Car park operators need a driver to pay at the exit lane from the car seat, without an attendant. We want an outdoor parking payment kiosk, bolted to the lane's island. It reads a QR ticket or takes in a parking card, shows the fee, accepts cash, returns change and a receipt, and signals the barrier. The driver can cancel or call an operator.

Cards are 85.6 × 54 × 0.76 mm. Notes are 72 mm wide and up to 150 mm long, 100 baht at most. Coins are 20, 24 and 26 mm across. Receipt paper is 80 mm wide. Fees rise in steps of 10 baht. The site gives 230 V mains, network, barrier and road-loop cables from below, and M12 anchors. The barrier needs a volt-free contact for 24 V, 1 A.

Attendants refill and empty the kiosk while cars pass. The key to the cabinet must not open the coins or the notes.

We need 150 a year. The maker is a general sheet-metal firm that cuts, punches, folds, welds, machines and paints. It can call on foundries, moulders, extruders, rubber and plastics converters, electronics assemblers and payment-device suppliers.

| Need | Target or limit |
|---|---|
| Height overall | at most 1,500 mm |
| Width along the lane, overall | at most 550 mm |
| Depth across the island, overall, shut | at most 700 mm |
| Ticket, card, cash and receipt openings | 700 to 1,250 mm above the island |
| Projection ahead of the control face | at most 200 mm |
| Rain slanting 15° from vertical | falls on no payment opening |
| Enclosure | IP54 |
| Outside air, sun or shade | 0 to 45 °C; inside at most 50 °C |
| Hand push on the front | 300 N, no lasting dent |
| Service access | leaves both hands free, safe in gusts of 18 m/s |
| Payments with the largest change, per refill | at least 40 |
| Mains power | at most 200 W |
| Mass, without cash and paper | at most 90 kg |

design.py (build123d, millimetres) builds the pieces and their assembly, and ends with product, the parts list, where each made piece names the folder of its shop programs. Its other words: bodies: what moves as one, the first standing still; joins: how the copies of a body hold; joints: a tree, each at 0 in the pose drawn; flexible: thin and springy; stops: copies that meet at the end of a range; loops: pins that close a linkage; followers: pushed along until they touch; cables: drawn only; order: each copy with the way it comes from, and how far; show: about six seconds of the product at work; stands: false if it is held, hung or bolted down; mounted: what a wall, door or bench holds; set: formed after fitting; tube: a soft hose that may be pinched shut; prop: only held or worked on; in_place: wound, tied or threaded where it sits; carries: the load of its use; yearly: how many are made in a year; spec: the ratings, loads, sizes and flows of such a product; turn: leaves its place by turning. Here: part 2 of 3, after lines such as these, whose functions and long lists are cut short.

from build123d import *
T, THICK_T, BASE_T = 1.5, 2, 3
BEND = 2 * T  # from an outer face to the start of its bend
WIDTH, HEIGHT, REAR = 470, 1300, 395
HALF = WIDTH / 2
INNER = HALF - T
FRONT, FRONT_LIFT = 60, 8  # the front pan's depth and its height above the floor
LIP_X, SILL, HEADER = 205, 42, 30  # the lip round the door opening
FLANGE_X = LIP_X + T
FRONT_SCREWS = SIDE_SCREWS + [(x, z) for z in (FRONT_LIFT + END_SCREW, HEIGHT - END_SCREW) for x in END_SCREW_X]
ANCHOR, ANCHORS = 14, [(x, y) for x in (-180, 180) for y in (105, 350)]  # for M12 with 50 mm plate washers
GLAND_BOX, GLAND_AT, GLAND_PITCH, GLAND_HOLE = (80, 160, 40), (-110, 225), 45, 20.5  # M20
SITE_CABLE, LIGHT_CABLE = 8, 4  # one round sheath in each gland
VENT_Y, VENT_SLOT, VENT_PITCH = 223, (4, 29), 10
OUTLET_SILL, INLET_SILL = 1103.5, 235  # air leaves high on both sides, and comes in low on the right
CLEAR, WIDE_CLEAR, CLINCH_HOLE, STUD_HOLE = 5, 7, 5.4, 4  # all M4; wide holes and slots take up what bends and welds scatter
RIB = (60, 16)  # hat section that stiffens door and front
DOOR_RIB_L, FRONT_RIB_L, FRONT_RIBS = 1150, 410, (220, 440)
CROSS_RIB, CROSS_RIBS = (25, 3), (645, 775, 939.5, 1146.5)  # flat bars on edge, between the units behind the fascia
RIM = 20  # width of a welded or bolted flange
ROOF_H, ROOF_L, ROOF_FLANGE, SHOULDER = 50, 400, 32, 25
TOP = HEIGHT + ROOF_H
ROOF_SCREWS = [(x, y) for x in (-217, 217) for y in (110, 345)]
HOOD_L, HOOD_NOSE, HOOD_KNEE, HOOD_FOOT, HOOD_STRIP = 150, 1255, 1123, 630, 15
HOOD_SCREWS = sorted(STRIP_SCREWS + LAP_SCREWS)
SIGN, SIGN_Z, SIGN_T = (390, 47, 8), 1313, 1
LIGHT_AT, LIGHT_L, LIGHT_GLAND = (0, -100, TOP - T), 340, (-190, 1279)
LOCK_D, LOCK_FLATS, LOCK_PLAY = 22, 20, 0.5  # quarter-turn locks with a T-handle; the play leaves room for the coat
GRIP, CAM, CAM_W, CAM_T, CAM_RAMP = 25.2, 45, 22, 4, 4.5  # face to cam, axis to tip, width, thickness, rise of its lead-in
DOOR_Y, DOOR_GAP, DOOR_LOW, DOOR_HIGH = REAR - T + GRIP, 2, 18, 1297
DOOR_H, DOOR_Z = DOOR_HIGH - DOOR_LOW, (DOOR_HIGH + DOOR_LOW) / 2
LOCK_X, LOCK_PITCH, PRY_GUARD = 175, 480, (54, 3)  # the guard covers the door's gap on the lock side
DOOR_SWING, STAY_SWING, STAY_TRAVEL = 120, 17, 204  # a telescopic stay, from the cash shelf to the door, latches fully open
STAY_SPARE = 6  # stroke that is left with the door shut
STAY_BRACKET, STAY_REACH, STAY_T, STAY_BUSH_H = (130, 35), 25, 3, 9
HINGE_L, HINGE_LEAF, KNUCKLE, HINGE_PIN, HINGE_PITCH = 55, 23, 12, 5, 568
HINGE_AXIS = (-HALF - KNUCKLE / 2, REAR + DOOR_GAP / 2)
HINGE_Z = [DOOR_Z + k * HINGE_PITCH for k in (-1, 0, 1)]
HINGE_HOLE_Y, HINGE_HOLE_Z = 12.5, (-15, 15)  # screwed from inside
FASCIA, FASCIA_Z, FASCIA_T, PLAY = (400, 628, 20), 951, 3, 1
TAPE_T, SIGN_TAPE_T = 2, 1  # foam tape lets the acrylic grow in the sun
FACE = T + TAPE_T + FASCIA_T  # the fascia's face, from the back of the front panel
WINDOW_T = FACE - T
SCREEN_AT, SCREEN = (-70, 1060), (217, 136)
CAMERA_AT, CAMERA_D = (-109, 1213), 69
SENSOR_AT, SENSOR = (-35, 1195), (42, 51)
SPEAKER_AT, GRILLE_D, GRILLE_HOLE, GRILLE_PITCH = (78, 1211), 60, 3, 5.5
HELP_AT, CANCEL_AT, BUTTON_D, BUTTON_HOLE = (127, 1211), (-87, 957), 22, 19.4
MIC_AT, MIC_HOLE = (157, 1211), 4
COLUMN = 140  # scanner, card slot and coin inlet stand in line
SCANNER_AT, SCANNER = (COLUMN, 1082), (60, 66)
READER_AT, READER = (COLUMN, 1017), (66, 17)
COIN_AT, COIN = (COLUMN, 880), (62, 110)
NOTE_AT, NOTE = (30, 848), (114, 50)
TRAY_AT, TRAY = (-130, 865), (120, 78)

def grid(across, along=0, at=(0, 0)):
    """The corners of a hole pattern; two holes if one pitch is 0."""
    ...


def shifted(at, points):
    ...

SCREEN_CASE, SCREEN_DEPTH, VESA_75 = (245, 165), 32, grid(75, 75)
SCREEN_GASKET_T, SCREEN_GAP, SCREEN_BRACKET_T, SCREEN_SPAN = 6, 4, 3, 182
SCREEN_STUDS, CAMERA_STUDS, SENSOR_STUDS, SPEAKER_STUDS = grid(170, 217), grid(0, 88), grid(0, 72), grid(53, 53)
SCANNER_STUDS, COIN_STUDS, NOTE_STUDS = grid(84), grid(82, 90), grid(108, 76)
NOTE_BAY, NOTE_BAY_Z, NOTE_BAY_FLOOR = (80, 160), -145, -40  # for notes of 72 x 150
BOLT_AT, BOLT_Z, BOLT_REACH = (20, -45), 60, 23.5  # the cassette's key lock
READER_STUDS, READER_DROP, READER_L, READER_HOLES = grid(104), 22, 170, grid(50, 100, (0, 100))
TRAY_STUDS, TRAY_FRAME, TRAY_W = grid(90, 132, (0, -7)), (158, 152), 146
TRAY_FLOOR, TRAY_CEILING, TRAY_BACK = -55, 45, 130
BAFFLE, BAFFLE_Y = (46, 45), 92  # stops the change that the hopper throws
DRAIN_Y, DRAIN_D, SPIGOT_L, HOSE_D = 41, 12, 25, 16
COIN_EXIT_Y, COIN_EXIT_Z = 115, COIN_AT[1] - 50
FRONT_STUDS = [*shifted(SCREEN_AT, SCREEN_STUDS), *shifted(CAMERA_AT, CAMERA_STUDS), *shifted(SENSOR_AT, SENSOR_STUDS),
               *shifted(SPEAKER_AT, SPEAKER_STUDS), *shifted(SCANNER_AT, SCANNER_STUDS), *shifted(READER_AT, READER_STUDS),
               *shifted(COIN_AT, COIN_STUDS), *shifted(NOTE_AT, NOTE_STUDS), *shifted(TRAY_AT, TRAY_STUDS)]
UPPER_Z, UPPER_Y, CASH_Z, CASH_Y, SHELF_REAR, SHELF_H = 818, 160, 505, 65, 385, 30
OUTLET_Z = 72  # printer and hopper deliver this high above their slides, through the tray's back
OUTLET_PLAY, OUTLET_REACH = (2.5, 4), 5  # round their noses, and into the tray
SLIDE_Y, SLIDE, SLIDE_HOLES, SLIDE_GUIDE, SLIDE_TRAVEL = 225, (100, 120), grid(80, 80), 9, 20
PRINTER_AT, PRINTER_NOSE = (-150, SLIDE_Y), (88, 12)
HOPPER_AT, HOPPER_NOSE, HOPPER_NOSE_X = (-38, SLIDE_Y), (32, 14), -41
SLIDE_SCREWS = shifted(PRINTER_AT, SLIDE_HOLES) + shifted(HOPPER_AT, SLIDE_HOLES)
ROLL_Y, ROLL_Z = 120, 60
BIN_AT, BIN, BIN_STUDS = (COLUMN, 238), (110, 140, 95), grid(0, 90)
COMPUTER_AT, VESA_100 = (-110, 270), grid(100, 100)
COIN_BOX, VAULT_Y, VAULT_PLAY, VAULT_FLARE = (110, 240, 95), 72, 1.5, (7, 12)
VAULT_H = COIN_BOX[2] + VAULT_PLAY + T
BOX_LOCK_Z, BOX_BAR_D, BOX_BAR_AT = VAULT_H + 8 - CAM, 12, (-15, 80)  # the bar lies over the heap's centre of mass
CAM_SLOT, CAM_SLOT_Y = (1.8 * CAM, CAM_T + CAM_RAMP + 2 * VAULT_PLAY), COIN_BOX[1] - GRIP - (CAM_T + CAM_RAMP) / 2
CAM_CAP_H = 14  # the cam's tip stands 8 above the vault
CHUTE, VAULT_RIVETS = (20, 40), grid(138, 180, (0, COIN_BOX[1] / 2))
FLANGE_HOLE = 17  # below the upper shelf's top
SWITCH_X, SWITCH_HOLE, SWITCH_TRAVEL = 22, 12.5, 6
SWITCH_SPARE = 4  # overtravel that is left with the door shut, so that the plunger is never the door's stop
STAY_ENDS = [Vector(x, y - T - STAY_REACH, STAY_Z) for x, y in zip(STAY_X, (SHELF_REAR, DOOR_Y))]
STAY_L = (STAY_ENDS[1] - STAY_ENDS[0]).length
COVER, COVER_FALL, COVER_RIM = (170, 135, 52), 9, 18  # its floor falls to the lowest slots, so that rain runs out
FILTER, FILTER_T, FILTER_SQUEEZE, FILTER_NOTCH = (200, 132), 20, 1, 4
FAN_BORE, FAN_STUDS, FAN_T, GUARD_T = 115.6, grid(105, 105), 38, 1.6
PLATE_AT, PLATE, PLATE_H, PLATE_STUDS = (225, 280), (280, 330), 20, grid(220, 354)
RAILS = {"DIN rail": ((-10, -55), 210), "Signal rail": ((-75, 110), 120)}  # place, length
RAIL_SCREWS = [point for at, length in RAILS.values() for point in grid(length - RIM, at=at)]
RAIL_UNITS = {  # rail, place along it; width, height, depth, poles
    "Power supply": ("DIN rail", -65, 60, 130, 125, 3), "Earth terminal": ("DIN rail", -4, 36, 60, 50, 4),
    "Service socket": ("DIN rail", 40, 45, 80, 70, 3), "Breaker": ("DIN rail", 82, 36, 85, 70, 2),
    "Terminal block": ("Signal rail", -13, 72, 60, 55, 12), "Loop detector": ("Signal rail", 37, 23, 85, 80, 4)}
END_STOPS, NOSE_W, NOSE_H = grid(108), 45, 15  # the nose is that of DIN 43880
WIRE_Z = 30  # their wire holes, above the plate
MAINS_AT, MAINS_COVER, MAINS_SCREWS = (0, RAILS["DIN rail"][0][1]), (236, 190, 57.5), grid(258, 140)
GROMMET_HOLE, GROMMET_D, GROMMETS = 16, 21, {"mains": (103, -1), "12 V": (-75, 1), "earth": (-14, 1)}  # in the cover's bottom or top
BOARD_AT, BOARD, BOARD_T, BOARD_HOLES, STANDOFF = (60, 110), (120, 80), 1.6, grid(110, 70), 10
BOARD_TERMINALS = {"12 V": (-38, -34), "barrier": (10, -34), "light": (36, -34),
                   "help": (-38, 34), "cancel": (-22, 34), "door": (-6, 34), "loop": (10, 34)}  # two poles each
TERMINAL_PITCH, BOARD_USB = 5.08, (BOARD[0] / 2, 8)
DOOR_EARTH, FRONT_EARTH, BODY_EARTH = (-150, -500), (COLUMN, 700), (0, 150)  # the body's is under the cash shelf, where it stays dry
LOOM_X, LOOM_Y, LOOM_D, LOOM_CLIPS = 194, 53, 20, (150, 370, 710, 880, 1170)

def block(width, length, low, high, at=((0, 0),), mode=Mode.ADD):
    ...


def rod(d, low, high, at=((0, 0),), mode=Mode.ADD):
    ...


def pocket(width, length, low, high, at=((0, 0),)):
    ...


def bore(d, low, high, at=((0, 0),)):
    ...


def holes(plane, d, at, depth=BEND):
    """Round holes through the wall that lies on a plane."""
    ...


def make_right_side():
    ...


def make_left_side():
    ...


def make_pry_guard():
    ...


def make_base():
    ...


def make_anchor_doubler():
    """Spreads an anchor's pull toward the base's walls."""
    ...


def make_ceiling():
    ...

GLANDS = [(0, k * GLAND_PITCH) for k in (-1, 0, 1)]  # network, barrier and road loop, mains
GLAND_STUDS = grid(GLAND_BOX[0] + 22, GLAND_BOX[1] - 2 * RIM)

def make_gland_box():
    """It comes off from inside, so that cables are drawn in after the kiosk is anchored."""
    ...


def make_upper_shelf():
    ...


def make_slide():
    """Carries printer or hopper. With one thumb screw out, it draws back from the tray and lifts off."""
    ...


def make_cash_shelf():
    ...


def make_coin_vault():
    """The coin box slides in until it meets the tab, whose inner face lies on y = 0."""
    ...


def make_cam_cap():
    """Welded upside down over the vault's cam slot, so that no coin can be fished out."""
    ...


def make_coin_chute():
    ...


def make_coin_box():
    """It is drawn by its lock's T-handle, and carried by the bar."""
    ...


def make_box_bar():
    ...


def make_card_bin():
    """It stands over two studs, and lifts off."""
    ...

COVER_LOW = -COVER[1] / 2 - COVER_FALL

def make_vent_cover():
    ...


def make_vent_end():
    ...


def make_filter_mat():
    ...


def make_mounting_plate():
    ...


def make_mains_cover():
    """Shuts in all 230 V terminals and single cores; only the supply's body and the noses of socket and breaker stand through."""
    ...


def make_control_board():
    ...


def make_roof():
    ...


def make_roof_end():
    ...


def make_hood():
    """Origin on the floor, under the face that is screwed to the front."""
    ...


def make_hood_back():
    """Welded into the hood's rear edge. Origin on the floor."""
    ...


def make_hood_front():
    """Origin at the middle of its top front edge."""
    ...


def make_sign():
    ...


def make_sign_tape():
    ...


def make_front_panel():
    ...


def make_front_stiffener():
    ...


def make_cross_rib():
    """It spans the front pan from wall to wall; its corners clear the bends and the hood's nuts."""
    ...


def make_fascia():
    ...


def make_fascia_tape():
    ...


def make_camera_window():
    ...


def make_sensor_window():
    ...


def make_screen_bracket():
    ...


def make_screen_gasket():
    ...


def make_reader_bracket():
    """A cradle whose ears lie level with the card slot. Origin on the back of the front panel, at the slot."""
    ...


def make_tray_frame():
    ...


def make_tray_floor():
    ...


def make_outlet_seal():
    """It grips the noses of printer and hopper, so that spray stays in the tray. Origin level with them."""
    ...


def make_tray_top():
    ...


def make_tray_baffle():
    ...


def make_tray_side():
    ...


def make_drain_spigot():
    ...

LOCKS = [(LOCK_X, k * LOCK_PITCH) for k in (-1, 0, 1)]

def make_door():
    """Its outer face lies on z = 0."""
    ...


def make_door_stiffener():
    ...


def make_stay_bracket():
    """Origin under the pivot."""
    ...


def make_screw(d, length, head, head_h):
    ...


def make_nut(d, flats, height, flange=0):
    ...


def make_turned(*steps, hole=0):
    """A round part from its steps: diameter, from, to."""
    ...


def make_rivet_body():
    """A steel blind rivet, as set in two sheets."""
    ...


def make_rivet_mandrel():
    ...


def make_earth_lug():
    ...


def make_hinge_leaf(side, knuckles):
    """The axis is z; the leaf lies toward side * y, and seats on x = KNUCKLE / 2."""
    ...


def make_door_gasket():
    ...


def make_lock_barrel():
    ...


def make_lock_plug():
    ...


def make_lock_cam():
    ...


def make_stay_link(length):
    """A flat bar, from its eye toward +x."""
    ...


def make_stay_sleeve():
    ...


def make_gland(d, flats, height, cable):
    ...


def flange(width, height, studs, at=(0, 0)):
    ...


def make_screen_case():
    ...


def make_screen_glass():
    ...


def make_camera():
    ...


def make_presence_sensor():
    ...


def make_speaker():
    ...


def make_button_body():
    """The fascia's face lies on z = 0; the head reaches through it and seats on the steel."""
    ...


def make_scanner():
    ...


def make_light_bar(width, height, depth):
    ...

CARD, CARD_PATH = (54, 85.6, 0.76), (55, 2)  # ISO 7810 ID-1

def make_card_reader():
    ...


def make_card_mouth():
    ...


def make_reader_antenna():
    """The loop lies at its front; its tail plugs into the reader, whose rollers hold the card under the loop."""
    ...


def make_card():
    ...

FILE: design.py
def make_note_validator():
    with BuildPart() as validator:
        with BuildSketch(Plane.YZ):  # the bezel bulges toward the driver
            with BuildLine():
                edge = Polyline((-NOTE[1] / 2, FACE + 2), (-NOTE[1] / 2, 0), (NOTE[1] / 2, 0), (NOTE[1] / 2, FACE + 2))
                ThreePointArc(edge @ 0, (0, FACE + 10), edge @ 1)
            make_face()
        extrude(amount=NOTE[0] / 2, both=True)
        with BuildSketch(Plane.XY.offset(FACE)):  # a hollow for the thumb
            with Locations((0, 3)):
                Ellipse(28, 15)
            split(bisect_by=Plane.XZ.offset(-3), keep=Keep.BOTTOM)
        extrude(amount=10, mode=Mode.SUBTRACT)
        pocket(66, 10, FACE + 6, FACE + 10, [(0, -4)])
        flange(122, 90, NOTE_STUDS)
        block(88, 80, -115, -T)
        block(88, 190, -115, -30, [(0, -135)])  # the stacker
        pocket(*NOTE_BAY, -115, NOTE_BAY_FLOOR, [(0, NOTE_BAY_Z)])  # the cassette's bay
        bore(2 * BOLT_REACH + 4, NOTE_BAY_FLOOR - BOLT_Z - 3.5, NOTE_BAY_FLOOR - BOLT_Z + 0.5, [(BOLT_AT[0], NOTE_BAY_Z - BOLT_AT[1])])
        pocket(74, 3, -35, FACE + 10, [(0, 3)])  # takes notes 72 wide
    return validator.part


def make_note_cassette():
    with BuildPart() as cassette:
        block(NOTE_BAY[0] - 0.6, NOTE_BAY[1] - 0.6, 0, 85)
        block(40, 8, 85, 100)
        bore(14.2, BOLT_Z, 85, [BOLT_AT])
        bore(2 * BOLT_REACH + 4, BOLT_Z - 0.2, BOLT_Z + 3.2, [BOLT_AT])
    return cassette.part


def make_cassette_lock():
    """Its bolt turns into the stacker's wall."""
    with BuildPart() as lock:
        rod(14, BOLT_Z, 87)
        block(BOLT_REACH, 10, BOLT_Z, BOLT_Z + 3, [(BOLT_REACH / 2, 0)])
        pocket(2.3, 7.8, 72, 87)
    return lock.part


def make_coin_acceptor():
    face = FACE + 6
    with BuildPart() as acceptor:
        block(*COIN, 0, face)
        chamfer(acceptor.edges().group_by(Axis.Z)[-1], 1.5)
        block(13, 36, face, face + 3, [(0, 35)])  # the rim of the slot
        block(14, 14, face, face + 9, [(2, -42)])  # catches a refused coin
        flange(96, 114, COIN_STUDS)
        block(50, 2 * (COIN_AT[1] - COIN_EXIT_Z), -132, -T)
        pocket(3, 28, -30, face + 3, [(0, 35)])  # takes coins to 26 x 2.2
        pocket(4, 34, -30, face + 7, [(2, -27)])
        pocket(4, 30, T - COIN_EXIT_Y - 15, T - COIN_EXIT_Y + 15, [(0, -40)])  # accepted coins leave here
        pocket(18.4, 18.4, face - 10, face, [(-2, 4)])
    return acceptor.part


def make_coin_return():
    with BuildPart() as button:
        block(18, 18, -4, 14)
        fillet(button.edges().group_by(Axis.Z)[-1], 2)
    return button.part


# ---------------------------------------------------------------- Bought units inside

def nose(size, x, front, stand):
    """An outlet that reaches from a unit's front face through the tray's back."""
    tip = TRAY_BACK - OUTLET_REACH - stand[1]
    block(size[0], front - tip, OUTLET_Z - size[1] / 2, OUTLET_Z + size[1] / 2, [(x, (front + tip) / 2)])
    pocket(size[0] - 4, front - tip, OUTLET_Z - 2, OUTLET_Z + 2, [(x, (front + tip) / 2)])


def make_printer():
    with BuildPart() as printer:
        block(100, 120, 0, 95)
        nose(PRINTER_NOSE, 0, -60, PRINTER_AT)
        pocket(82, 30, 84, 86, [(0, 45)])  # paper 80 wide goes in here
        block(4, 80, ROLL_Z - 15, ROLL_Z + 15, [(-44, 95)])
        with Locations(Location((0, ROLL_Y, ROLL_Z), (0, 90, 0))):
            Cylinder(6, 88)
        bore(4, 0, 8, SLIDE_HOLES)
    return printer.part


def make_hopper():
    """It pays out 10 baht coins, the step of the tariff; odd coins of a cancelled payment are credited to the ticket."""
    with BuildPart() as hopper:
        block(114, 140, 0, 170)
        with BuildSketch(Plane.XY.offset(170)):  # the bowl
            Rectangle(108, 134)
        extrude(amount=-95, taper=12, mode=Mode.SUBTRACT)
        nose(HOPPER_NOSE, HOPPER_NOSE_X, -70, HOPPER_AT)
        bore(4, 0, 8, SLIDE_HOLES)
    return hopper.part


def make_computer():
    with BuildPart() as computer:
        block(180, 140, 0, 55)
        pocket(6, 140, 45, 55, [(x, 0) for x in range(-78, 79, 12)])
        bore(4, 0, 8, VESA_100)
    return computer.part


def make_fan_frame():
    with BuildPart() as frame:
        block(120, 120, 0, FAN_T)
        bore(FAN_BORE, 0, FAN_T)
        block(120, 6, FAN_T - 3, FAN_T)
        block(6, 120, FAN_T - 3, FAN_T)
        rod(42, FAN_T - 4, FAN_T)
        bore(4.3, 0, FAN_T, FAN_STUDS)
    return frame.part


def make_fan_rotor():
    with BuildPart() as rotor:
        rod(42, 2, FAN_T - 4)
        with PolarLocations(36, 7), Locations(Location((0, 0, FAN_T / 2 - 2), (35, 0, 0))):
            Box(36, 24, 1.2)
    return rotor.part


def make_fan_guard():
    with BuildPart() as guard:
        with BuildSketch():
            for radius in range(58, 5, -8):
                Circle(radius)
                Circle(radius - GUARD_T, mode=Mode.SUBTRACT)
            with PolarLocations(0, 2, 45, 180):
                Rectangle(148, 2 * GUARD_T)
            with Locations(*FAN_STUDS):
                Circle(4.5)
                Circle(CLEAR / 2, mode=Mode.SUBTRACT)
        extrude(amount=GUARD_T)
    return guard.part


def make_din_rail(length):
    """EN 60715 top hat, 35 x 7.5."""
    with BuildPart() as rail:
        block(length, 27, 0, 7.5)
        block(length, 35, 6.5, 7.5)
        pocket(length, 25, 1, 7.5)
        bore(CLEAR, 0, 1, grid(length - RIM))
    return rail.part


def poles(width, count):
    return [(k + 0.5 - count / 2) * width / count for k in range(count)]


def make_rail_unit(width, height, depth, count=0):
    """It clips behind the rail's edges, and has a row of wire holes in its top and its bottom."""
    with BuildPart() as unit:
        block(width, height, 4, depth - NOSE_H)
        block(width, NOSE_W, depth - NOSE_H, depth)
        pocket(width, 34, 4, 7.5)
        pocket(width, 35, 6.5, 7.5)
        for u in poles(width, count):
            for v in (-height / 2, height / 2):
                holes(Plane.XZ.offset(v), 4, [(u, WIRE_Z)], 6)
    return unit.part


def make_loom_clip():
    """A tie round the loom, with a jaw that bites on the bolted flanges of front and side."""
    edge, middle = FLANGE_X - LOOM_X, FRONT - LOOM_Y
    with BuildPart() as clip:
        block(14, 7, -8, 8, [(edge + 2, middle)])
        pocket(RIM, 2 * T, -8, 8, [(edge + RIM / 2, middle)])
        rod(LOOM_D + 2, -2.5, 2.5)
        bore(LOOM_D, -8, 8)
    return clip.part


def make_hood_light():
    with BuildPart() as light:
        block(LIGHT_L, 14, -8, 0)
    return light.part


# ---------------------------------------------------------------- Places

UP, DOWN, LEFT, RIGHT, FORE, AFT = (Vector(v) for v in ((0, 0, 1), (0, 0, -1), (-1, 0, 0), (1, 0, 0), (0, -1, 0), (0, 1, 0)))
FLIP, TO_FRONT, TO_REAR = (180, 0, 0), (90, 0, 0), (-90, 0, 0)


def outward(at, out=0):
    """On the back of the front panel, with z toward the driver."""
    return Location((at[0], T - out, at[1]), TO_FRONT)


def inward(at, depth=0):
    return Location((at[0], T + depth, at[1]), TO_REAR)


def wall(side, y, z):
    """On the inside of the right (1) or left (-1) side, with z into the cabinet."""
    return Plane((side * INNER, y, z), x_dir=(0, -side, 0), z_dir=(-side, 0, 0)).location


def spots(place, points, z=0, turn=(0, 0, 0)):
    return [place * Location((x, y, z), turn) for x, y in points]


ON_DOOR = Location((0, DOOR_Y, DOOR_Z), TO_FRONT)
ON_UPPER, ON_CASH, ON_TRAY = Pos(Z=UPPER_Z), Pos(Z=CASH_Z), Pos(TRAY_AT[0], T, TRAY_AT[1])
ON_SLIDES = [ON_UPPER * Pos(*at) for at in (PRINTER_AT, HOPPER_AT)]
ON_PRINTER, ON_HOPPER = (place * Pos(Z=THICK_T) for place in ON_SLIDES)
ON_THUMBS = [Location((x, SHELF_REAR, UPPER_Z - FLANGE_HOLE), TO_REAR) for x, _ in (PRINTER_AT, HOPPER_AT)]
ON_SWITCH = Location((SWITCH_X, SHELF_REAR, UPPER_Z - FLANGE_HOLE), TO_REAR)

ON_READER, ON_CASSETTE = Pos(READER_AT[0], T, READER_AT[1]), outward(NOTE_AT) * Location((0, NOTE_BAY_Z - 0.3, NOTE_BAY_FLOOR), FLIP)
ON_VAULT, ON_BOX, ON_PLATE = ON_CASH * Pos(COLUMN, VAULT_Y), ON_CASH * Pos(COLUMN, VAULT_Y + COIN_BOX[1] / 2), wall(-1, *PLATE_AT)
ON_MAINS, ON_BOARD = ON_PLATE * Pos(*MAINS_AT, PLATE_H), ON_PLATE * Pos(*BOARD_AT, PLATE_H - THICK_T + STANDOFF)
ON_RAILS = {name: ON_PLATE * Pos(*at, PLATE_H) for name, (at, _) in RAILS.items()}
ON_UNITS = {name: ON_RAILS[rail] * Pos(X=u) for name, (rail, u, *_) in RAIL_UNITS.items()}
ON_GROMMETS = {name: ON_MAINS * Location((u, way * (MAINS_COVER[1] - T) / 2, GROMMET_D / 2), TO_REAR) for name, (u, way) in GROMMETS.items()}
ON_VENTS = [wall(side, VENT_Y, sill + BEND - COVER_LOW) for side, sill in ((1, INLET_SILL), (1, OUTLET_SILL), (-1, OUTLET_SILL))]
ON_FAN = ON_VENTS[0] * Pos(Z=COVER[2] + T)
ON_GLANDS = spots(Pos(*GLAND_AT), GLANDS, BASE_T + GLAND_BOX[2])
ON_HINGES = [Pos(*HINGE_AXIS, z) for z in HINGE_Z]

ON_BUTTONS = [outward(at, FACE) for at in (HELP_AT, CANCEL_AT)]
ON_LOCKS = [*spots(ON_DOOR, LOCKS, 0, FLIP),
            Plane((COLUMN, VAULT_Y + COIN_BOX[1], CASH_Z + BOX_LOCK_Z), x_dir=(0, 0, 1), z_dir=(0, 1, 0)).location]
ON_EARTH = [ON_DOOR * Pos(*DOOR_EARTH, T), inward(FRONT_EARTH), ON_CASH * Location((*BODY_EARTH, -T), FLIP)]
ON_STAY = [Plane(a, x_dir=b - a, z_dir=UP).location for a, b in (STAY_ENDS, STAY_ENDS[::-1])]
WALL_STUDS, BASE_STUDS = spots(ON_PLATE, PLATE_STUDS), spots(Pos(*GLAND_AT), GLAND_STUDS)
UNIT_SCREWS = [*spots(ON_UPPER, SLIDE_SCREWS, 0, FLIP), *spots(ON_CASH, shifted(COMPUTER_AT, VESA_100), -T, FLIP)]
HINGE_SCREWS = [wall(-1, HINGE_AXIS[1] + side * HINGE_HOLE_Y, z + dz) for side in (-1, 1) for z in HINGE_Z for dz in HINGE_HOLE_Z]
SPIGOT_Z = TRAY_AT[1] + TRAY_FLOOR - T
SWITCH_REACH = DOOR_Y - T - RIB[1] - THICK_T - SHELF_REAR

if __name__ == "__main__":
    screw, short_screw, board_screw = make_screw(4, 8, 7.6, 2.2), make_screw(4, 6, 7.6, 2.2), make_screw(3, 6, 5.7, 1.65)
    nut, clinch_nut = make_nut(4, 7, 4.6, flange=10), make_turned((7.9, 0, 2), (CLINCH_HOLE, -0.9, 0), hole=4)
    stud, long_stud, weld_stud = make_turned((4, 0, 10)), make_turned((4, 0, 50)), make_turned((5.5, 0, 1), (4, 0, 12))
    button_nut, standoff, lug = make_nut(19, 22, 3), make_turned((4.2, 0, STANDOFF), hole=3), make_earth_lug()
    thumb_screw, rivet, mandrel = make_turned((4, -8, 0), (8, 0, 6), (16, 6, 9.5)), make_rivet_body(), make_rivet_mandrel()
    roof_end, tray_side, cover, vent_end, mat = make_roof_end(), make_tray_side(), make_vent_cover(), make_vent_end(), make_filter_mat()
    front_stiffener, cross_rib, slide, loom_clip = make_front_stiffener(), make_cross_rib(), make_slide(), make_loom_clip()
    anchor_doubler = make_anchor_doubler()
    stay_bracket, stay_screw, stay_nut = make_stay_bracket(), make_screw(6, 16, 10.5, 3.3), make_turned((11, 0, 4), (8.7, -0.9, 0), hole=6)
    stay_bush = make_turned((16, -2.8, 0), (10, -STAY_BUSH_H, 0), (16, -STAY_BUSH_H, -7.2), hole=6.4)
    body_leaf, door_leaf = make_hinge_leaf(-1, (-2, 0, 2)), make_hinge_leaf(1, (-1, 1))
    hinge_pin = make_turned((HINGE_PIN + 0.1, -HINGE_L / 2, HINGE_L / 2), (8, HINGE_L / 2, HINGE_L / 2 + 1))
    barrel, plug, cam, cam_screw, lock_nut = make_lock_barrel(), make_lock_plug(), make_lock_cam(), make_screw(6, 10, 13, 3.5), make_nut(LOCK_D, 27, 4)
    gland, gland_nut = make_gland(20, 25, 27, SITE_CABLE), make_nut(20, 26, 6)
    grommet = make_turned((GROMMET_HOLE, -T, T), (GROMMET_D, T / 2, T / 2 + 2), (GROMMET_D, -T / 2 - 2, -T / 2), hole=12)
    rail_units, end_stop = {name: ON_UNITS[name] * make_rail_unit(*unit[2:]) for name, unit in RAIL_UNITS.items()}, make_rail_unit(8, NOSE_W, 35)
    button_body, button, scanner_light = make_button_body(), make_turned((14.5, -0.5, 2.3)), make_light_bar(44, 9, 1)
    assembly = Compound(children=[
        Location() * make_base(),  # Base-1
        Pos(*GLAND_AT, BASE_T) * make_gland_box(),  # Gland box-1
        *[Pos(*at, BASE_T) * anchor_doubler for at in ANCHORS],  # Anchor doubler
        *[place * stud for place in BASE_STUDS],  # Base stud
        *[place * Pos(Z=BASE_T + T) * nut for place in BASE_STUDS],  # Base nut
        Pos(X=-HALF) * make_left_side(),  # Left side-1
        Pos(X=HALF) * make_right_side(),  # Right side-1
        Plane.YZ.offset(HALF).location * Pos(DOOR_Y - PRY_GUARD[0] / 2, DOOR_Z) * make_pry_guard(),  # Pry guard-1
        Location((0, 0, HEIGHT), (0, 180, 0)) * make_ceiling(),  # Ceiling-1
        ON_UPPER * make_upper_shelf(),  # Upper shelf-1
        ON_CASH * make_cash_shelf(),  # Cash shelf-1
        ON_VAULT * make_coin_vault(),  # Coin vault-1
        ON_VAULT * Location((0, CAM_SLOT_Y, VAULT_H + CAM_CAP_H), FLIP) * make_cam_cap(),  # Cam cap-1
        ON_CASH * Pos(COLUMN, COIN_EXIT_Y, VAULT_H) * make_coin_chute(),  # Coin chute-1
        *[place * rivet for place in spots(ON_VAULT, VAULT_RIVETS, -T, FLIP)],  # Vault rivet
        *[place * mandrel for place in spots(ON_VAULT, VAULT_RIVETS, -T, FLIP)],  # Rivet mandrel
        *[place * weld_stud for place in WALL_STUDS],  # Wall stud
        *[place * Pos(Z=THICK_T) * nut for place in WALL_STUDS],  # Wall nut
        *[place * Pos(Z=-T) * stud for place in ON_EARTH],  # Earth stud
        *[place * lug for place in ON_EARTH],  # Earth lug
        *[place * Pos(Z=1) * nut for place in ON_EARTH],  # Earth nut
        *[Pos(at) * stay_bracket for at in STAY_ENDS],  # Stay bracket
        *[place * Pos(Z=STAY_T) * stay_nut for place in ON_STAY],  # Stay nut
        *[place * stay_bush for place in ON_STAY],  # Stay bush
        *[place * Location((0, 0, -STAY_BUSH_H), FLIP) * stay_screw for place in ON_STAY],  # Stay screw
        ON_STAY[0] * make_stay_sleeve(),  # Stay sleeve-1
        ON_STAY[1] * make_stay_link(STAY_L - RIM - STAY_SPARE),  # Stay bar-1
        *[Pos(LOOM_X, LOOM_Y, z) * loom_clip for z in LOOM_CLIPS],  # Loom clip
        Pos(Z=HEIGHT) * make_roof(),  # Roof-1
        *[Location((0, y, TOP), TO_FRONT) * roof_end for y in (T, ROOF_L)],  # Roof end
        *[place * clinch_nut for place in spots(Pos(Z=HEIGHT), ROOF_SCREWS, T)],  # Roof nut
        *[place * screw for place in spots(Pos(Z=HEIGHT), ROOF_SCREWS, -T, FLIP)],  # Roof screw
        Location() * make_hood(),  # Hood-1
        Pos(0, -HOOD_L, TOP) * make_hood_front(),  # Hood front-1
        outward((0, 0), T) * make_hood_back(),  # Hood back-1
        Location((0, -HOOD_L, SIGN_Z), TO_FRONT) * make_sign_tape(),  # Sign tape-1
        Location((0, -HOOD_L - SIGN_TAPE_T, SIGN_Z), TO_FRONT) * make_sign(),  # Sign-1
        Pos(*LIGHT_AT) * make_hood_light(),  # Hood LED bar-1
        *[inward(at) * clinch_nut for at in HOOD_SCREWS],  # Hood nut
        *[outward(at, 2 * T) * screw for at in HOOD_SCREWS],  # Hood screw
        Location() * make_front_panel(),  # Front panel-1
        *[inward((0, z)) * front_stiffener for z in FRONT_RIBS],  # Front stiffener
        *[Pos(0, T, z) * cross_rib for z in CROSS_RIBS],  # Cross rib
        *[Location((x, FRONT - T, z), TO_FRONT) * clinch_nut for x, z in FRONT_SCREWS],  # Front nut
        *[Location((x, FRONT + (BASE_T if z < SILL else T), z), TO_REAR) * screw for x, z in FRONT_SCREWS],  # Front screw
        *[inward(at, -T) * stud for at in FRONT_STUDS],  # Unit stud
        *[inward(at, SCREEN_BRACKET_T if k < len(SCREEN_STUDS) else T) * nut for k, at in enumerate(FRONT_STUDS)],  # Unit nut
        outward(LIGHT_GLAND, T) * make_gland(12, 15, 20, LIGHT_CABLE),  # Light gland-1
        inward(LIGHT_GLAND) * make_nut(12, 17, 5),  # Light gland nut-1
        outward((0, 0), T) * make_fascia_tape(),  # Fascia tape-1
        outward((0, 0), T + TAPE_T) * make_fascia(),  # Fascia-1
        outward(CAMERA_AT, T) * make_camera_window(),  # Camera window-1
        outward(SENSOR_AT, T) * make_sensor_window(),  # Sensor window-1
        outward(CAMERA_AT) * make_camera(),  # Camera-1
        outward(SENSOR_AT) * make_presence_sensor(),  # Presence sensor-1
        outward(SPEAKER_AT) * make_speaker(),  # Speaker-1
        inward(MIC_AT) * make_turned((20, 0, 1.5), (12, 0, 6)),  # Microphone-1
        *[place * button_body for place in ON_BUTTONS],  # Button body
        *[place * button for place in ON_BUTTONS],  # Button
        *[inward(at) * button_nut for at in (HELP_AT, CANCEL_AT)],  # Button nut
        outward(SCREEN_AT) * make_screen_case(),  # Screen case-1
        outward(SCREEN_AT) * make_screen_glass(),  # Screen-1
        inward(SCREEN_AT) * make_screen_gasket(),  # Screen gasket-1
        inward(SCREEN_AT) * make_screen_bracket(),  # Screen bracket-1
        *[place * screw for place in spots(inward(SCREEN_AT), VESA_75, SCREEN_GAP + SCREEN_DEPTH + SCREEN_BRACKET_T)],  # Screen screw
        outward(SCANNER_AT) * make_scanner(),  # Scanner-1
        *[place * scanner_light for place in spots(outward(SCANNER_AT), grid(0, 52), FACE)],  # Scanner LED
        ON_READER * make_reader_bracket(),  # Reader bracket-1
        outward(READER_AT) * make_card_reader(),  # Card reader-1
        outward(READER_AT) * make_card_mouth(),  # Card mouth-1
        outward(READER_AT) * make_reader_antenna(),  # Reader antenna-1
        *[place * screw for place in spots(ON_READER, READER_HOLES, -READER_DROP - T, FLIP)],  # Reader screw
        ON_READER * Pos(0, CARD[1] / 2, -CARD_PATH[1] / 2) * make_card(),  # Card-1
        outward(NOTE_AT) * make_note_validator(),  # Note validator-1
        outward(NOTE_AT, FACE + 6) * Pos(Y=-4) * make_light_bar(66, 10, 5),  # Note inlet LED-1
        ON_CASSETTE * make_note_cassette(),  # Note cassette-1
        ON_CASSETTE * Pos(*BOLT_AT) * make_cassette_lock(),  # Cassette lock-1
        outward(COIN_AT) * make_coin_acceptor(),  # Coin acceptor-1
        outward(COIN_AT, FACE + 6) * Pos(-2, 4) * make_coin_return(),  # Coin return button-1
        outward(TRAY_AT, -T) * make_tray_frame(),  # Tray frame-1
        ON_TRAY * make_tray_floor(),  # Tray floor-1
        ON_TRAY * make_tray_top(),  # Tray top-1
        ON_TRAY * Pos(X=(TRAY_W - BAFFLE[0]) / 2 - PLAY) * make_tray_baffle(),  # Tray baffle-1
        *[ON_TRAY * Plane.YZ.offset(x).location * tray_side for x in (-TRAY_W / 2 - T, TRAY_W / 2)],  # Tray side
        inward((TRAY_AT[0], UPPER_Z + THICK_T + OUTLET_Z), TRAY_BACK + T) * make_outlet_seal(),  # Outlet seal-1
        Pos(TRAY_AT[0], T + DRAIN_Y, SPIGOT_Z) * make_drain_spigot(),  # Drain spigot-1
        Pos(TRAY_AT[0], T + DRAIN_Y) * make_turned((HOSE_D, FRONT_LIFT / 2, SPIGOT_Z - 5), hole=DRAIN_D - 1),  # Drain hose-1
        Pos(TRAY_AT[0], T + DRAIN_Y, SPIGOT_Z - SPIGOT_L + 5) * make_turned((HOSE_D + 1, 0, 7), hole=HOSE_D - 0.4),  # Hose clip-1
        *[place * slide for place in ON_SLIDES],  # Slide
        *[place * Location((0, 0, -T), FLIP) * clinch_nut for place in ON_THUMBS],  # Slide nut
        *[place * Pos(Z=THICK_T) * thumb_screw for place in ON_THUMBS],  # Thumb screw

        ON_PRINTER * make_printer(),  # Printer-1
        ON_PRINTER * Location((0, ROLL_Y, ROLL_Z - 0.5), (0, 90, 0)) * make_turned((80, -40, 40), hole=13),  # Paper roll-1
        ON_HOPPER * make_hopper(),  # Hopper-1
        ON_UPPER * Pos(*BIN_AT) * make_card_bin(),  # Card bin-1
        *[place * stud for place in spots(ON_UPPER * Pos(*BIN_AT), BIN_STUDS, -T)],  # Bin stud
        ON_CASH * Pos(*COMPUTER_AT) * make_computer(),  # Computer-1
        *[place * screw for place in UNIT_SCREWS],  # Unit screw
        ON_BOX * make_coin_box(),  # Coin box-1
        ON_BOX * Plane.YZ.offset(-COIN_BOX[0] / 2).location * Pos(*BOX_BAR_AT) * make_box_bar(),  # Box bar-1
        ON_SWITCH * make_turned((16, 0, 3), (12, -25, 0), hole=6.2),  # Door switch-1
        ON_SWITCH * make_turned((6, -12, SWITCH_REACH)),  # Door switch plunger-1
        ON_SWITCH * Location((0, 0, -T), FLIP) * make_nut(12, 15, 2.5),  # Door switch nut-1
        *[place * cover for place in ON_VENTS],  # Vent cover
        *[place * Plane.YZ.offset(u).location * vent_end for place in ON_VENTS for u in (-COVER[0] / 2 - T, COVER[0] / 2)],  # Vent end
        *[place * Pos(Z=COVER[2] - FILTER_T) * mat for place in ON_VENTS],  # Filter mat
        ON_FAN * make_fan_frame(),  # Fan-1
        ON_FAN * make_fan_rotor(),  # Fan rotor-1

        ON_FAN * Pos(Z=FAN_T) * make_fan_guard(),  # Fan guard-1
        *[place * long_stud for place in spots(ON_FAN, FAN_STUDS, -T)],  # Fan stud
        *[place * nut for place in spots(ON_FAN, FAN_STUDS, FAN_T + GUARD_T)],  # Fan nut
        ON_PLATE * make_mounting_plate(),  # Mounting plate-1
        ON_RAILS["DIN rail"] * make_din_rail(RAILS["DIN rail"][1]),  # DIN rail-1
        ON_RAILS["Signal rail"] * make_din_rail(RAILS["Signal rail"][1]),  # Signal rail-1
        *[place * clinch_nut for place in spots(ON_PLATE, RAIL_SCREWS, PLATE_H - THICK_T, FLIP)],  # Rail nut
        *[place * screw for place in spots(ON_PLATE, RAIL_SCREWS, PLATE_H + 1)],  # Rail screw
        rail_units["Breaker"],  # Breaker-1
        rail_units["Service socket"],  # Service socket-1
        rail_units["Earth terminal"],  # Earth terminal-1
        rail_units["Power supply"],  # Power supply-1
        rail_units["Terminal block"],  # Terminal block-1
        rail_units["Loop detector"],  # Loop detector-1
        *[place * end_stop for place in spots(ON_RAILS["Signal rail"], END_STOPS)],  # End stop
        ON_MAINS * make_mains_cover(),  # Mains cover-1
        *[place * clinch_nut for place in spots(ON_MAINS, MAINS_SCREWS, -THICK_T, FLIP)],  # Cover nut
        *[place * screw for place in spots(ON_MAINS, MAINS_SCREWS, T)],  # Cover screw
        *[place * grommet for place in ON_GROMMETS.values()],  # Grommet
        ON_BOARD * make_control_board(),  # Control board-1
        *[place * standoff for place in spots(ON_BOARD, BOARD_HOLES, -STANDOFF)],  # Standoff
        *[place * board_screw for place in spots(ON_BOARD, BOARD_HOLES, BOARD_T)],  # Board screw
        *[place * gland for place in ON_GLANDS],  # Gland
        *[place * Location((0, 0, -T), FLIP) * gland_nut for place in ON_GLANDS],  # Gland nut
        ON_DOOR * make_door(),  # Door-1
        ON_DOOR * Pos(Z=T) * make_door_stiffener(),  # Door stiffener-1
        ON_DOOR * Pos(Z=T) * make_door_gasket(),  # Door gasket-1
        *[place * body_leaf for place in ON_HINGES],  # Hinge body leaf
        *[place * door_leaf for place in ON_HINGES],  # Hinge door leaf
        *[place * hinge_pin for place in ON_HINGES],  # Hinge pin
        *[place * short_screw for place in HINGE_SCREWS],  # Hinge screw
        *[place * barrel for place in ON_LOCKS],  # Lock barrel
        *[place * plug for place in ON_LOCKS],  # Lock plug
        *[place * cam for place in ON_LOCKS],  # Lock cam
        *[place * Location((0, 0, -GRIP - CAM_T), FLIP) * cam_screw for place in ON_LOCKS],  # Cam screw
        *[place * Location((0, 0, -T), FLIP) * lock_nut for place in ON_LOCKS],  # Lock nut
    ])


# ---------------------------------------------------------------- Wiring
# An end is a list of points, from the terminal outward. The low-voltage loom runs up inside the front pan.

RED, BLUE, BROWN, EARTH, DARK = "red plastic", "blue plastic", "brown plastic", "green plastic", "black plastic"


def end(place, point, *moves):
    points = [(place * Pos(*point)).position]
    for move in moves:
        points.append(points[-1] + move)
    return points


def on_rail(name, pole, way, *moves):
    _, _, width, height, _, count = RAIL_UNITS[name]
    return end(ON_UNITS[name], (poles(width, count)[pole], way * height / 2, WIRE_Z), way * 15 * UP, *moves)


def through(name, *moves):
    """Out of the mains cover by one of its grommets."""
    way = GROMMETS[name][1]
    return end(ON_GROMMETS[name], (0, 0, -10 * way), 25 * way * UP, *moves)


def on_board(name, pole, *moves):
    x, y = BOARD_TERMINALS[name]
    side = 1 if y > 0 else -1
    return end(ON_BOARD, (x + side * (0.5 - pole) * TERMINAL_PITCH, y, BOARD_T), 8 * RIGHT, side * 22 * UP, *moves)


def on_computer(port):
    return end(ON_CASH * Pos(*COMPUTER_AT), (12 * port - 78, -70, 25))


def on_earth(k, *moves):
    return end(ON_EARTH[k], (0, 18, 2), ON_EARTH[k].y_axis.direction * 15, *moves)


def in_gland(k):
    return end(ON_GLANDS[k], (0, 0, -GLAND_BOX[2]), 100 * UP)


def cable(d, finish, start, stop, far_body="frame"):
    """Straight runs with rounded corners."""
    points = [*start, *stop[::-1]]
    runs = [(a, b) for a, b in zip(points, points[1:]) if (b - a).length > 1]
    route = []
    for k, (a, b) in enumerate(runs):
        way, corner = (b - a).normalized(), min(15, (b - a).length / 3)
        route += [["frame", list(a + way * corner * (k > 0)), list(way)], ["frame", list(b - way * corner * (k < len(runs) - 1)), list(way)]]
    for point in route[-2:]:
        point[0] = far_body
    return {"d": d, "finish": finish, "through": route}


def loom(d, finish, *ends):
    return cable(d, finish, *[[*e, Vector(e[-1].X, LOOM_Y, e[-1].Z), Vector(LOOM_X, LOOM_Y, e[-1].Z)] for e in ends])


SMART_UNITS = [  # these take 12 V and a data lead
    end(outward(SCREEN_AT), (112, 70, -SCREEN_GAP - SCREEN_DEPTH)), end(outward(READER_AT), (0, READER_DROP, T - LOOM_Y), 6 * UP),
    end(outward(COIN_AT), (25, 20, T - LOOM_Y)), end(outward(NOTE_AT), (44, -70, T - LOOM_Y)),
    end(ON_PRINTER, (0, -45, 95), 50 * UP), end(ON_HOPPER, (57, -50, 145), 20 * RIGHT)]
USB_UNITS = [end(outward(CAMERA_AT), (0, 0, -45)), end(outward(SENSOR_AT), (0, 0, -20)), end(outward(SCANNER_AT), (0, 0, -45)),
             end(ON_BOARD, (*BOARD_USB, BOARD_T), 20 * AFT, 80 * RIGHT)]
SOUND_UNITS = [end(outward(SPEAKER_AT), (0, 0, -33)), end(outward(MIC_AT), (0, 0, -6))]
FAN_END = end(ON_FAN, (60, 0, FAN_T - 5))
LIGHT_END = [*end(Pos(*LIGHT_AT), (-LIGHT_L / 2, 0, -4), 20 * LEFT), Vector(LIGHT_GLAND[0], -50, LIGHT_GLAND[1])]
LIGHT_CORES = end(inward(LIGHT_GLAND), (0, 0, 25))
LOADS = [  # the 12 V and the 0 V end of each
    *[(unit, unit) for unit in (*SMART_UNITS, on_computer(0), FAN_END)],
    (on_board("12 V", 0), on_board("12 V", 1)), (on_rail("Loop detector", 3, 1), on_rail("Loop detector", 0, -1))]
MAINS_SHEATH = end(ON_GROMMETS["mains"], (0, 0, 160), 185 * DOWN)
MAINS_CORES, EARTH_EXIT = MAINS_SHEATH[:1], through("earth", 90 * RIGHT)

CABLES = [
    # The site's cables: mains, sheathed as far as the breaker; barrier and road loop; network
    cable(SITE_CABLE, DARK, in_gland(2), MAINS_SHEATH), cable(SITE_CABLE, DARK, in_gland(1), []),
    loom(SITE_CABLE, BLUE, on_computer(13), in_gland(0)),
    # Under the mains cover: through the breaker to supply and socket. Each earth wire has a way of its own on the earth terminal
    *[cable(3, colour, MAINS_CORES, on_rail("Breaker", pole, 1)) for pole, colour in enumerate((BROWN, BLUE))],
    *[cable(3, colour, on_rail("Breaker", pole, -1, 20 * DOWN), on_rail(unit, pole, -1))
      for pole, colour in enumerate((BROWN, BLUE)) for unit in ("Power supply", "Service socket")],
    cable(3, EARTH, MAINS_CORES, on_rail("Earth terminal", 3, 1, 20 * UP)),
    cable(3, EARTH, on_rail("Earth terminal", 0, -1, 35 * DOWN), on_rail("Power supply", 2, -1)),
    cable(3, EARTH, on_rail("Earth terminal", 1, -1, 10 * DOWN), on_rail("Service socket", 2, -1)),
    cable(3, EARTH, on_rail("Earth terminal", 0, 1) + EARTH_EXIT, on_earth(0, 30 * FORE, 140 * UP), "door"),
    loom(3, EARTH, on_rail("Earth terminal", 1, 1) + EARTH_EXIT, on_earth(1)),
    cable(3, EARTH, on_rail("Earth terminal", 2, 1) + EARTH_EXIT, on_earth(2, 40 * DOWN)),
    # From the supply to the terminal block: 12 V to its upper row, which is fused, and 0 V to its lower row
    cable(3.5, RED, on_rail("Power supply", 0, 1) + through("12 V", 65 * FORE, 100 * UP), on_rail("Terminal block", 0, 1)),
    cable(3.5, DARK, on_rail("Power supply", 1, 1) + through("12 V"), on_rail("Terminal block", 0, -1)),
    cable(LIGHT_CABLE, DARK, LIGHT_END, LIGHT_CORES),
    *[wire for pole, colour in enumerate((RED, DARK)) for wire in (
        *[loom(2, colour, on_rail("Terminal block", k, 1 - 2 * pole), load[pole]) for k, load in enumerate(LOADS, 2)],
        loom(2, colour, on_board("light", pole), LIGHT_CORES),
        # Contacts and sound
        *[loom(2, colour, on_board(name, pole), end(place, (9.5 * pole - 4.75, 0, -37))) for name, place in zip(("help", "cancel"), ON_BUTTONS)],
        loom(2, colour, on_board("door", pole), end(ON_SWITCH, (9 * pole - 4.5, 0, -25), 20 * FORE, 165 * RIGHT, 30 * DOWN)),
        cable(2, colour, on_board("loop", pole), on_rail("Loop detector", pole, 1)),
        *[loom(2, colour, on_computer(1 + k), unit) for k, unit in enumerate(SOUND_UNITS)],
        # To the barrier and the road loop
        cable(2, colour, on_board("barrier", pole, 90 * RIGHT), in_gland(1)[-1:]),
        cable(2, colour, on_rail("Loop detector", 2 + pole, -1, 75 * RIGHT), in_gland(1)[-1:]))],
    # Data leads
    *[loom(4, "grey plastic", on_computer(3 + k), unit) for k, unit in enumerate([*SMART_UNITS, *USB_UNITS])],
]


# ---------------------------------------------------------------- Product

def copies(name, last, first=1):
    return [f"{name}-{k}" for k in range(first, last + 1)]


def made(material, finish, *names):
    return {name: {"folder": name.lower().replace(" ", "_"), "material": material, "finish": finish} for name in names}


def bought(what, material, finish, grams, *threads):
    return {"bought": what, "material": material, "finish": finish, "grams": grams, "threads": list(threads)}


def thread(male, d, pitch, start, end):
    return {"male": male, "d": d, "pitch": pitch, "from": list(start), "to": list(end)}


def tapped(points, z=0):
    return [thread(False, 4, 0.7, (x, y, z), (x, y, z + 8)) for x, y in points]


def axial(male, d, pitch, start, end):
    return thread(male, d, pitch, (0, 0, start), (0, 0, end))


def put(names, *moves):
    """One step of assembly. The moves lead from the place outward."""
    return {"put": [names] if isinstance(names, str) else names, **({"path": [list(m) for m in moves]} if moves else {})}


def group(name, *steps):
    return {"group": name, "steps": list(steps)}


def round_the_front(name, first_move, last_move):
    """Nuts or screws of the front's four flanges: each leaves its hole, and then its flange."""
    flanges = ((1, 5, RIGHT), (6, 10, LEFT), (11, 12, UP), (13, 14, DOWN))
    return [put(copies(name, last, first), first_move, 60 * way, last_move) for first, last, way in flanges]


def vent(k, *more):
    """A vent cover with its two ends; the first two are on the right wall."""
    way = AFT if k < 3 else FORE
    return group(f"vent {k}", put(f"Vent cover-{k}"), *more, put(f"Vent end-{2 * k - 1}", 30 * way), put(f"Vent end-{2 * k}", -30 * way))


def joined(kind, host, *names):
    return [[host, name, kind] for name in names]


def joint(name, kind, place, span, on="frame", way=1, **more):
    """A joint about or along the z axis of a place."""
    return {"name": name, "type": kind, "on": on, "moves": name, "at": list(place.position),
            "axis": list(place.z_axis.direction * way), **({"range": span} if span else {}), **more}


GALVANISED = "galvanised steel DX51D"
LIGHT_GREY, DARK_GREY, BLACK = "#bcc2c6 paint", "#53514f paint", "#2c2c2e plastic"
SCREEN_UNIT = "open-frame touch monitor 10.1 inch, 12 V 8 W, VESA 75"
SCANNER_UNIT = "fixed-mount QR scanner, USB 5 V 2 W"
READER_UNIT = "motorised RFID card reader and collector, 12 V 12 W"
NOTE_UNIT = "note validator with a key-locked 400-note cassette, 12 V 24 W"
COIN_UNIT = "multi-coin acceptor, 12 V 4 W"
BUTTON_UNIT = "vandal-proof push button 19 mm, high bezel, momentary, 4 N, IP65"
LOCK_UNIT = "quarter-turn key lock 22 x 25 with a T-handle, a ramped 45 x 4 cam and a sealing washer, IP65; the coin box's has a key of its own"
STAY_UNIT = f"telescopic door stay, {STAY_TRAVEL + STAY_SPARE} stroke, latches fully open and is released by hand"
HINGE_UNIT = "enclosure hinge 55 x 46, 180 degrees, rear fixing, pin locked by a grub screw that the shut door hides"
SWITCH_UNIT = f"plunger door switch M12, 24 V 1 A, {SWITCH_TRAVEL + SWITCH_SPARE} stroke, trips within the first 2"
FAN_UNIT = "axial fan 120 x 120 x 38, 12 V 6.6 W, 185 m3/h"
GLAND_UNIT, SMALL_GLAND_UNIT = (f"nylon cable gland M{d} with locknut, IP68" for d in (20, 12))
FLANGE_NUT = bought("serrated flange nut M4, class 8, zinc plated", "steel, class 8", "zinc steel", 1.5, axial(False, 4, 0.7, 0, 4.6))
WELD_STUD = bought("weld stud M4 x 12, ISO 13918 PT, steel 4.8, copper plated", "mild steel S235", "copper plated steel", 1, axial(True, 4, 0.7, 2, 12))
OUT = 450 * AFT  # through the door opening
DOOR_PARTS = ["Door-1", "Door stiffener-1", "Door gasket-1", "Earth stud-1", "Earth lug-1", "Earth nut-1",
              "Stay bracket-2", "Stay nut-2", "Stay bush-2", "Stay screw-2",
              *copies("Hinge door leaf", 3), *copies("Hinge screw", 12, 7), *copies("Lock barrel", 3), *copies("Lock nut", 3)]
DOOR_LOCKS = ["lower lock", "middle lock", "upper lock"]
UNLOCKED = dict.fromkeys(DOOR_LOCKS, 90)
CLIPPED_ON = {rail: [f"{name}-1" for name, unit in RAIL_UNITS.items() if unit[0] == rail] for rail in RAILS}
STUDS = len(FRONT_STUDS)

product = {
    "name": "Outdoor parking payment kiosk",
    "yearly": 150,
    "pieces": {
        # The shell is zinc-coated under its powder, so that laps and edges do not rust
        **made(GALVANISED, LIGHT_GREY, "Base", "Anchor doubler", "Left side", "Right side", "Pry guard", "Ceiling", "Upper shelf", "Cash shelf",
               "Vent cover", "Vent end", "Stay bracket", "Roof", "Roof end", "Door", "Door stiffener"),
        "Hood": {"folder": "hood", "material": GALVANISED, "finish": LIGHT_GREY, "inside": DARK_GREY},
        **made(GALVANISED, DARK_GREY, "Front panel", "Hood front", "Hood back", "Front stiffener", "Cross rib"),
        **made("stainless steel 304", DARK_GREY, "Tray frame", "Tray floor", "Tray top", "Tray side", "Tray baffle", "Drain spigot"),
        **made("stainless steel 304", "stainless steel", "Coin vault", "Cam cap", "Coin chute", "Coin box", "Box bar"),
        **made(GALVANISED, "zinc steel", "Screen bracket", "Reader bracket", "Card bin", "Slide", "Gland box", "Mounting plate", "Mains cover"),
        **made("acrylic", "#1b1b1d plastic", "Fascia"),
        **made("acrylic", "#050506 plastic", "Sensor window"),  # a black grade that passes infrared
        **made("acrylic", "clear", "Camera window"),
        **made("acrylic", "white plastic", "Sign"),
        # The mat is open-cell, gasket and seal closed-cell sponge, the tapes acrylic foam with adhesive on both faces
        **made("foam", "black foam", "Screen gasket", "Outlet seal", "Filter mat", "Fascia tape", "Sign tape"),
        **made("FR4", "green", "Control board"),
        **{name: {"bought": "ISO7380 M4x8", "material": "stainless steel 304", "finish": "stainless steel"}
           for name in ("Hood screw", "Front screw", "Roof screw", "Screen screw", "Reader screw", "Unit screw", "Rail screw", "Cover screw")},
        "Stay screw": {"bought": "ISO7380 M6x16", "material": "stainless steel 304", "finish": "stainless steel"},  # set with thread lock
        "Hinge screw": {"bought": "ISO7380 M4x6", "material": "stainless steel 304", "finish": "stainless steel"},  # set with thread lock
        "Board screw": {"bought": "ISO7380 M3x6", "material": "stainless steel 304", "finish": "stainless steel"},
        "Thumb screw": bought("knurled thumb screw M4 x 8, with collar, head 16 x 9.5", "stainless steel 303", "stainless steel", 8.4,
                              axial(True, 4, 0.7, 0, -8)),

        **{name: {"bought": "CLINCH M4"} for name in ("Hood nut", "Front nut", "Roof nut", "Rail nut", "Cover nut", "Slide nut")},
        "Stay nut": {"bought": "CLINCH M6"},
        **{name: {**bought("steel blind rivet 4.8 x 8, dome, zinc steel, grip 2 to 4", "mild steel", "zinc steel", grams), "set": True}
           for name, grams in (("Vault rivet", 1.5), ("Rivet mandrel", 0.5))},
        **{name: {"bought": "STUD M4x10"} for name in ("Unit stud", "Earth stud", "Base stud", "Bin stud")},
        "Fan stud": {"bought": "STUD M4x50"},
        "Standoff": {"bought": "STANDOFF M3x10"},
        **{name: FLANGE_NUT for name in ("Unit nut", "Wall nut", "Earth nut", "Base nut", "Fan nut")},
        "Wall stud": WELD_STUD,
        "Earth lug": bought("uninsulated ring terminal M4, 2.5 mm2", "copper", "tin", 1),
        **{name: bought(STAY_UNIT, "zinc steel", "zinc steel", grams) for name, grams in (("Stay sleeve", 210), ("Stay bar", 175), ("Stay bush", 8))},
        "Grommet": {**bought("rubber grommet for a 16 mm hole, 16 x 12, 1.5 mm panel", "rubber", "black rubber", 1.4), "flexible": True},
        "Loom clip": bought("edge clip for 3 mm sheet with a tie for a 20 mm bundle", "PA6", "black plastic", 2),
        "Hose clip": bought("stainless band clip for a 16 mm hose", "stainless steel 304", "stainless steel", 2),
        "Light gland": bought(SMALL_GLAND_UNIT, "PA6", "black plastic", 4, axial(True, 12, 1.5, 0, -8)),
        "Light gland nut": bought(SMALL_GLAND_UNIT, "PA6", "black plastic", 1, axial(False, 12, 1.5, 0, 5)),
        "Gland": bought(GLAND_UNIT, "PA6", "black plastic", 13, axial(True, 20, 1.5, 0, -8)),
        "Gland nut": bought(GLAND_UNIT, "PA6", "black plastic", 2, axial(False, 20, 1.5, 0, 6)),
        "Drain hose": {**bought("drain hose 11 x 16, cut to length", "rubber EPDM", "black rubber", 90), "tube": HOSE_D},
        "Door gasket": bought("self-adhesive closed-cell EPDM sponge seal 16 x 12, ASTM D1056 2A1, 14 to 35 kPa, corners vulcanised to a frame",
                              "closed-cell EPDM foam", "black foam", 80),
        **{name: bought(HINGE_UNIT, "zinc", "black paint", 55, *[thread(False, 4, 0.7, (KNUCKLE / 2, side * HINGE_HOLE_Y, z), (0.8, side * HINGE_HOLE_Y, z))
                                                                 for z in HINGE_HOLE_Z])
           for name, side in (("Hinge body leaf", -1), ("Hinge door leaf", 1))},
        "Hinge pin": bought(HINGE_UNIT, "stainless steel 304", "black paint", 9),
        "Lock barrel": bought(LOCK_UNIT, "zinc die-cast", "chrome", 45, axial(True, LOCK_D, 1.5, 0, -25)),
        "Lock plug": bought(LOCK_UNIT, "zinc die-cast", "chrome", 150, axial(False, 6, 1, -GRIP - CAM_T, -GRIP + 10)),
        "Cam screw": bought(LOCK_UNIT, "zinc steel", "zinc steel", 4, axial(True, 6, 1, 0, -10)),
        "Lock cam": bought(LOCK_UNIT, "zinc steel", "zinc steel", 50),
        "Lock nut": bought(LOCK_UNIT, "zinc steel", "zinc steel", 8, axial(False, LOCK_D, 1.5, 0, 4)),
        "Button body": bought(BUTTON_UNIT, "stainless steel 304", "stainless steel", 22, axial(True, 19, 1, -WINDOW_T, -16)),

        "Button": bought(BUTTON_UNIT, "stainless steel 304", "stainless steel", 4),
        "Button nut": bought(BUTTON_UNIT, "nickel brass", "nickel", 4, axial(False, 19, 1, 0, 3)),
        "Door switch": bought(SWITCH_UNIT, "PA6-GF30", "black plastic", 8, axial(True, 12, 1, 0, -20)),
        "Door switch plunger": bought(SWITCH_UNIT, "acetal (POM)", "white plastic", 1),
        "Door switch nut": bought(SWITCH_UNIT, "zinc steel", "zinc steel", 2, axial(False, 12, 1, 0, 2.5)),
        "Screen case": bought(SCREEN_UNIT, "steel DC01", "black paint", 900, *tapped(VESA_75, -SCREEN_GAP - SCREEN_DEPTH)),
        "Screen": bought(SCREEN_UNIT, "glass", "white", 250),
        "Camera": bought("USB camera in a flanged housing, 5 V 1.5 W", "aluminium 6061-T6", "#4a4d50 paint", 150),
        "Presence sensor": bought("infrared presence sensor, USB 5 V 0.5 W", "ABS", "black plastic", 35),
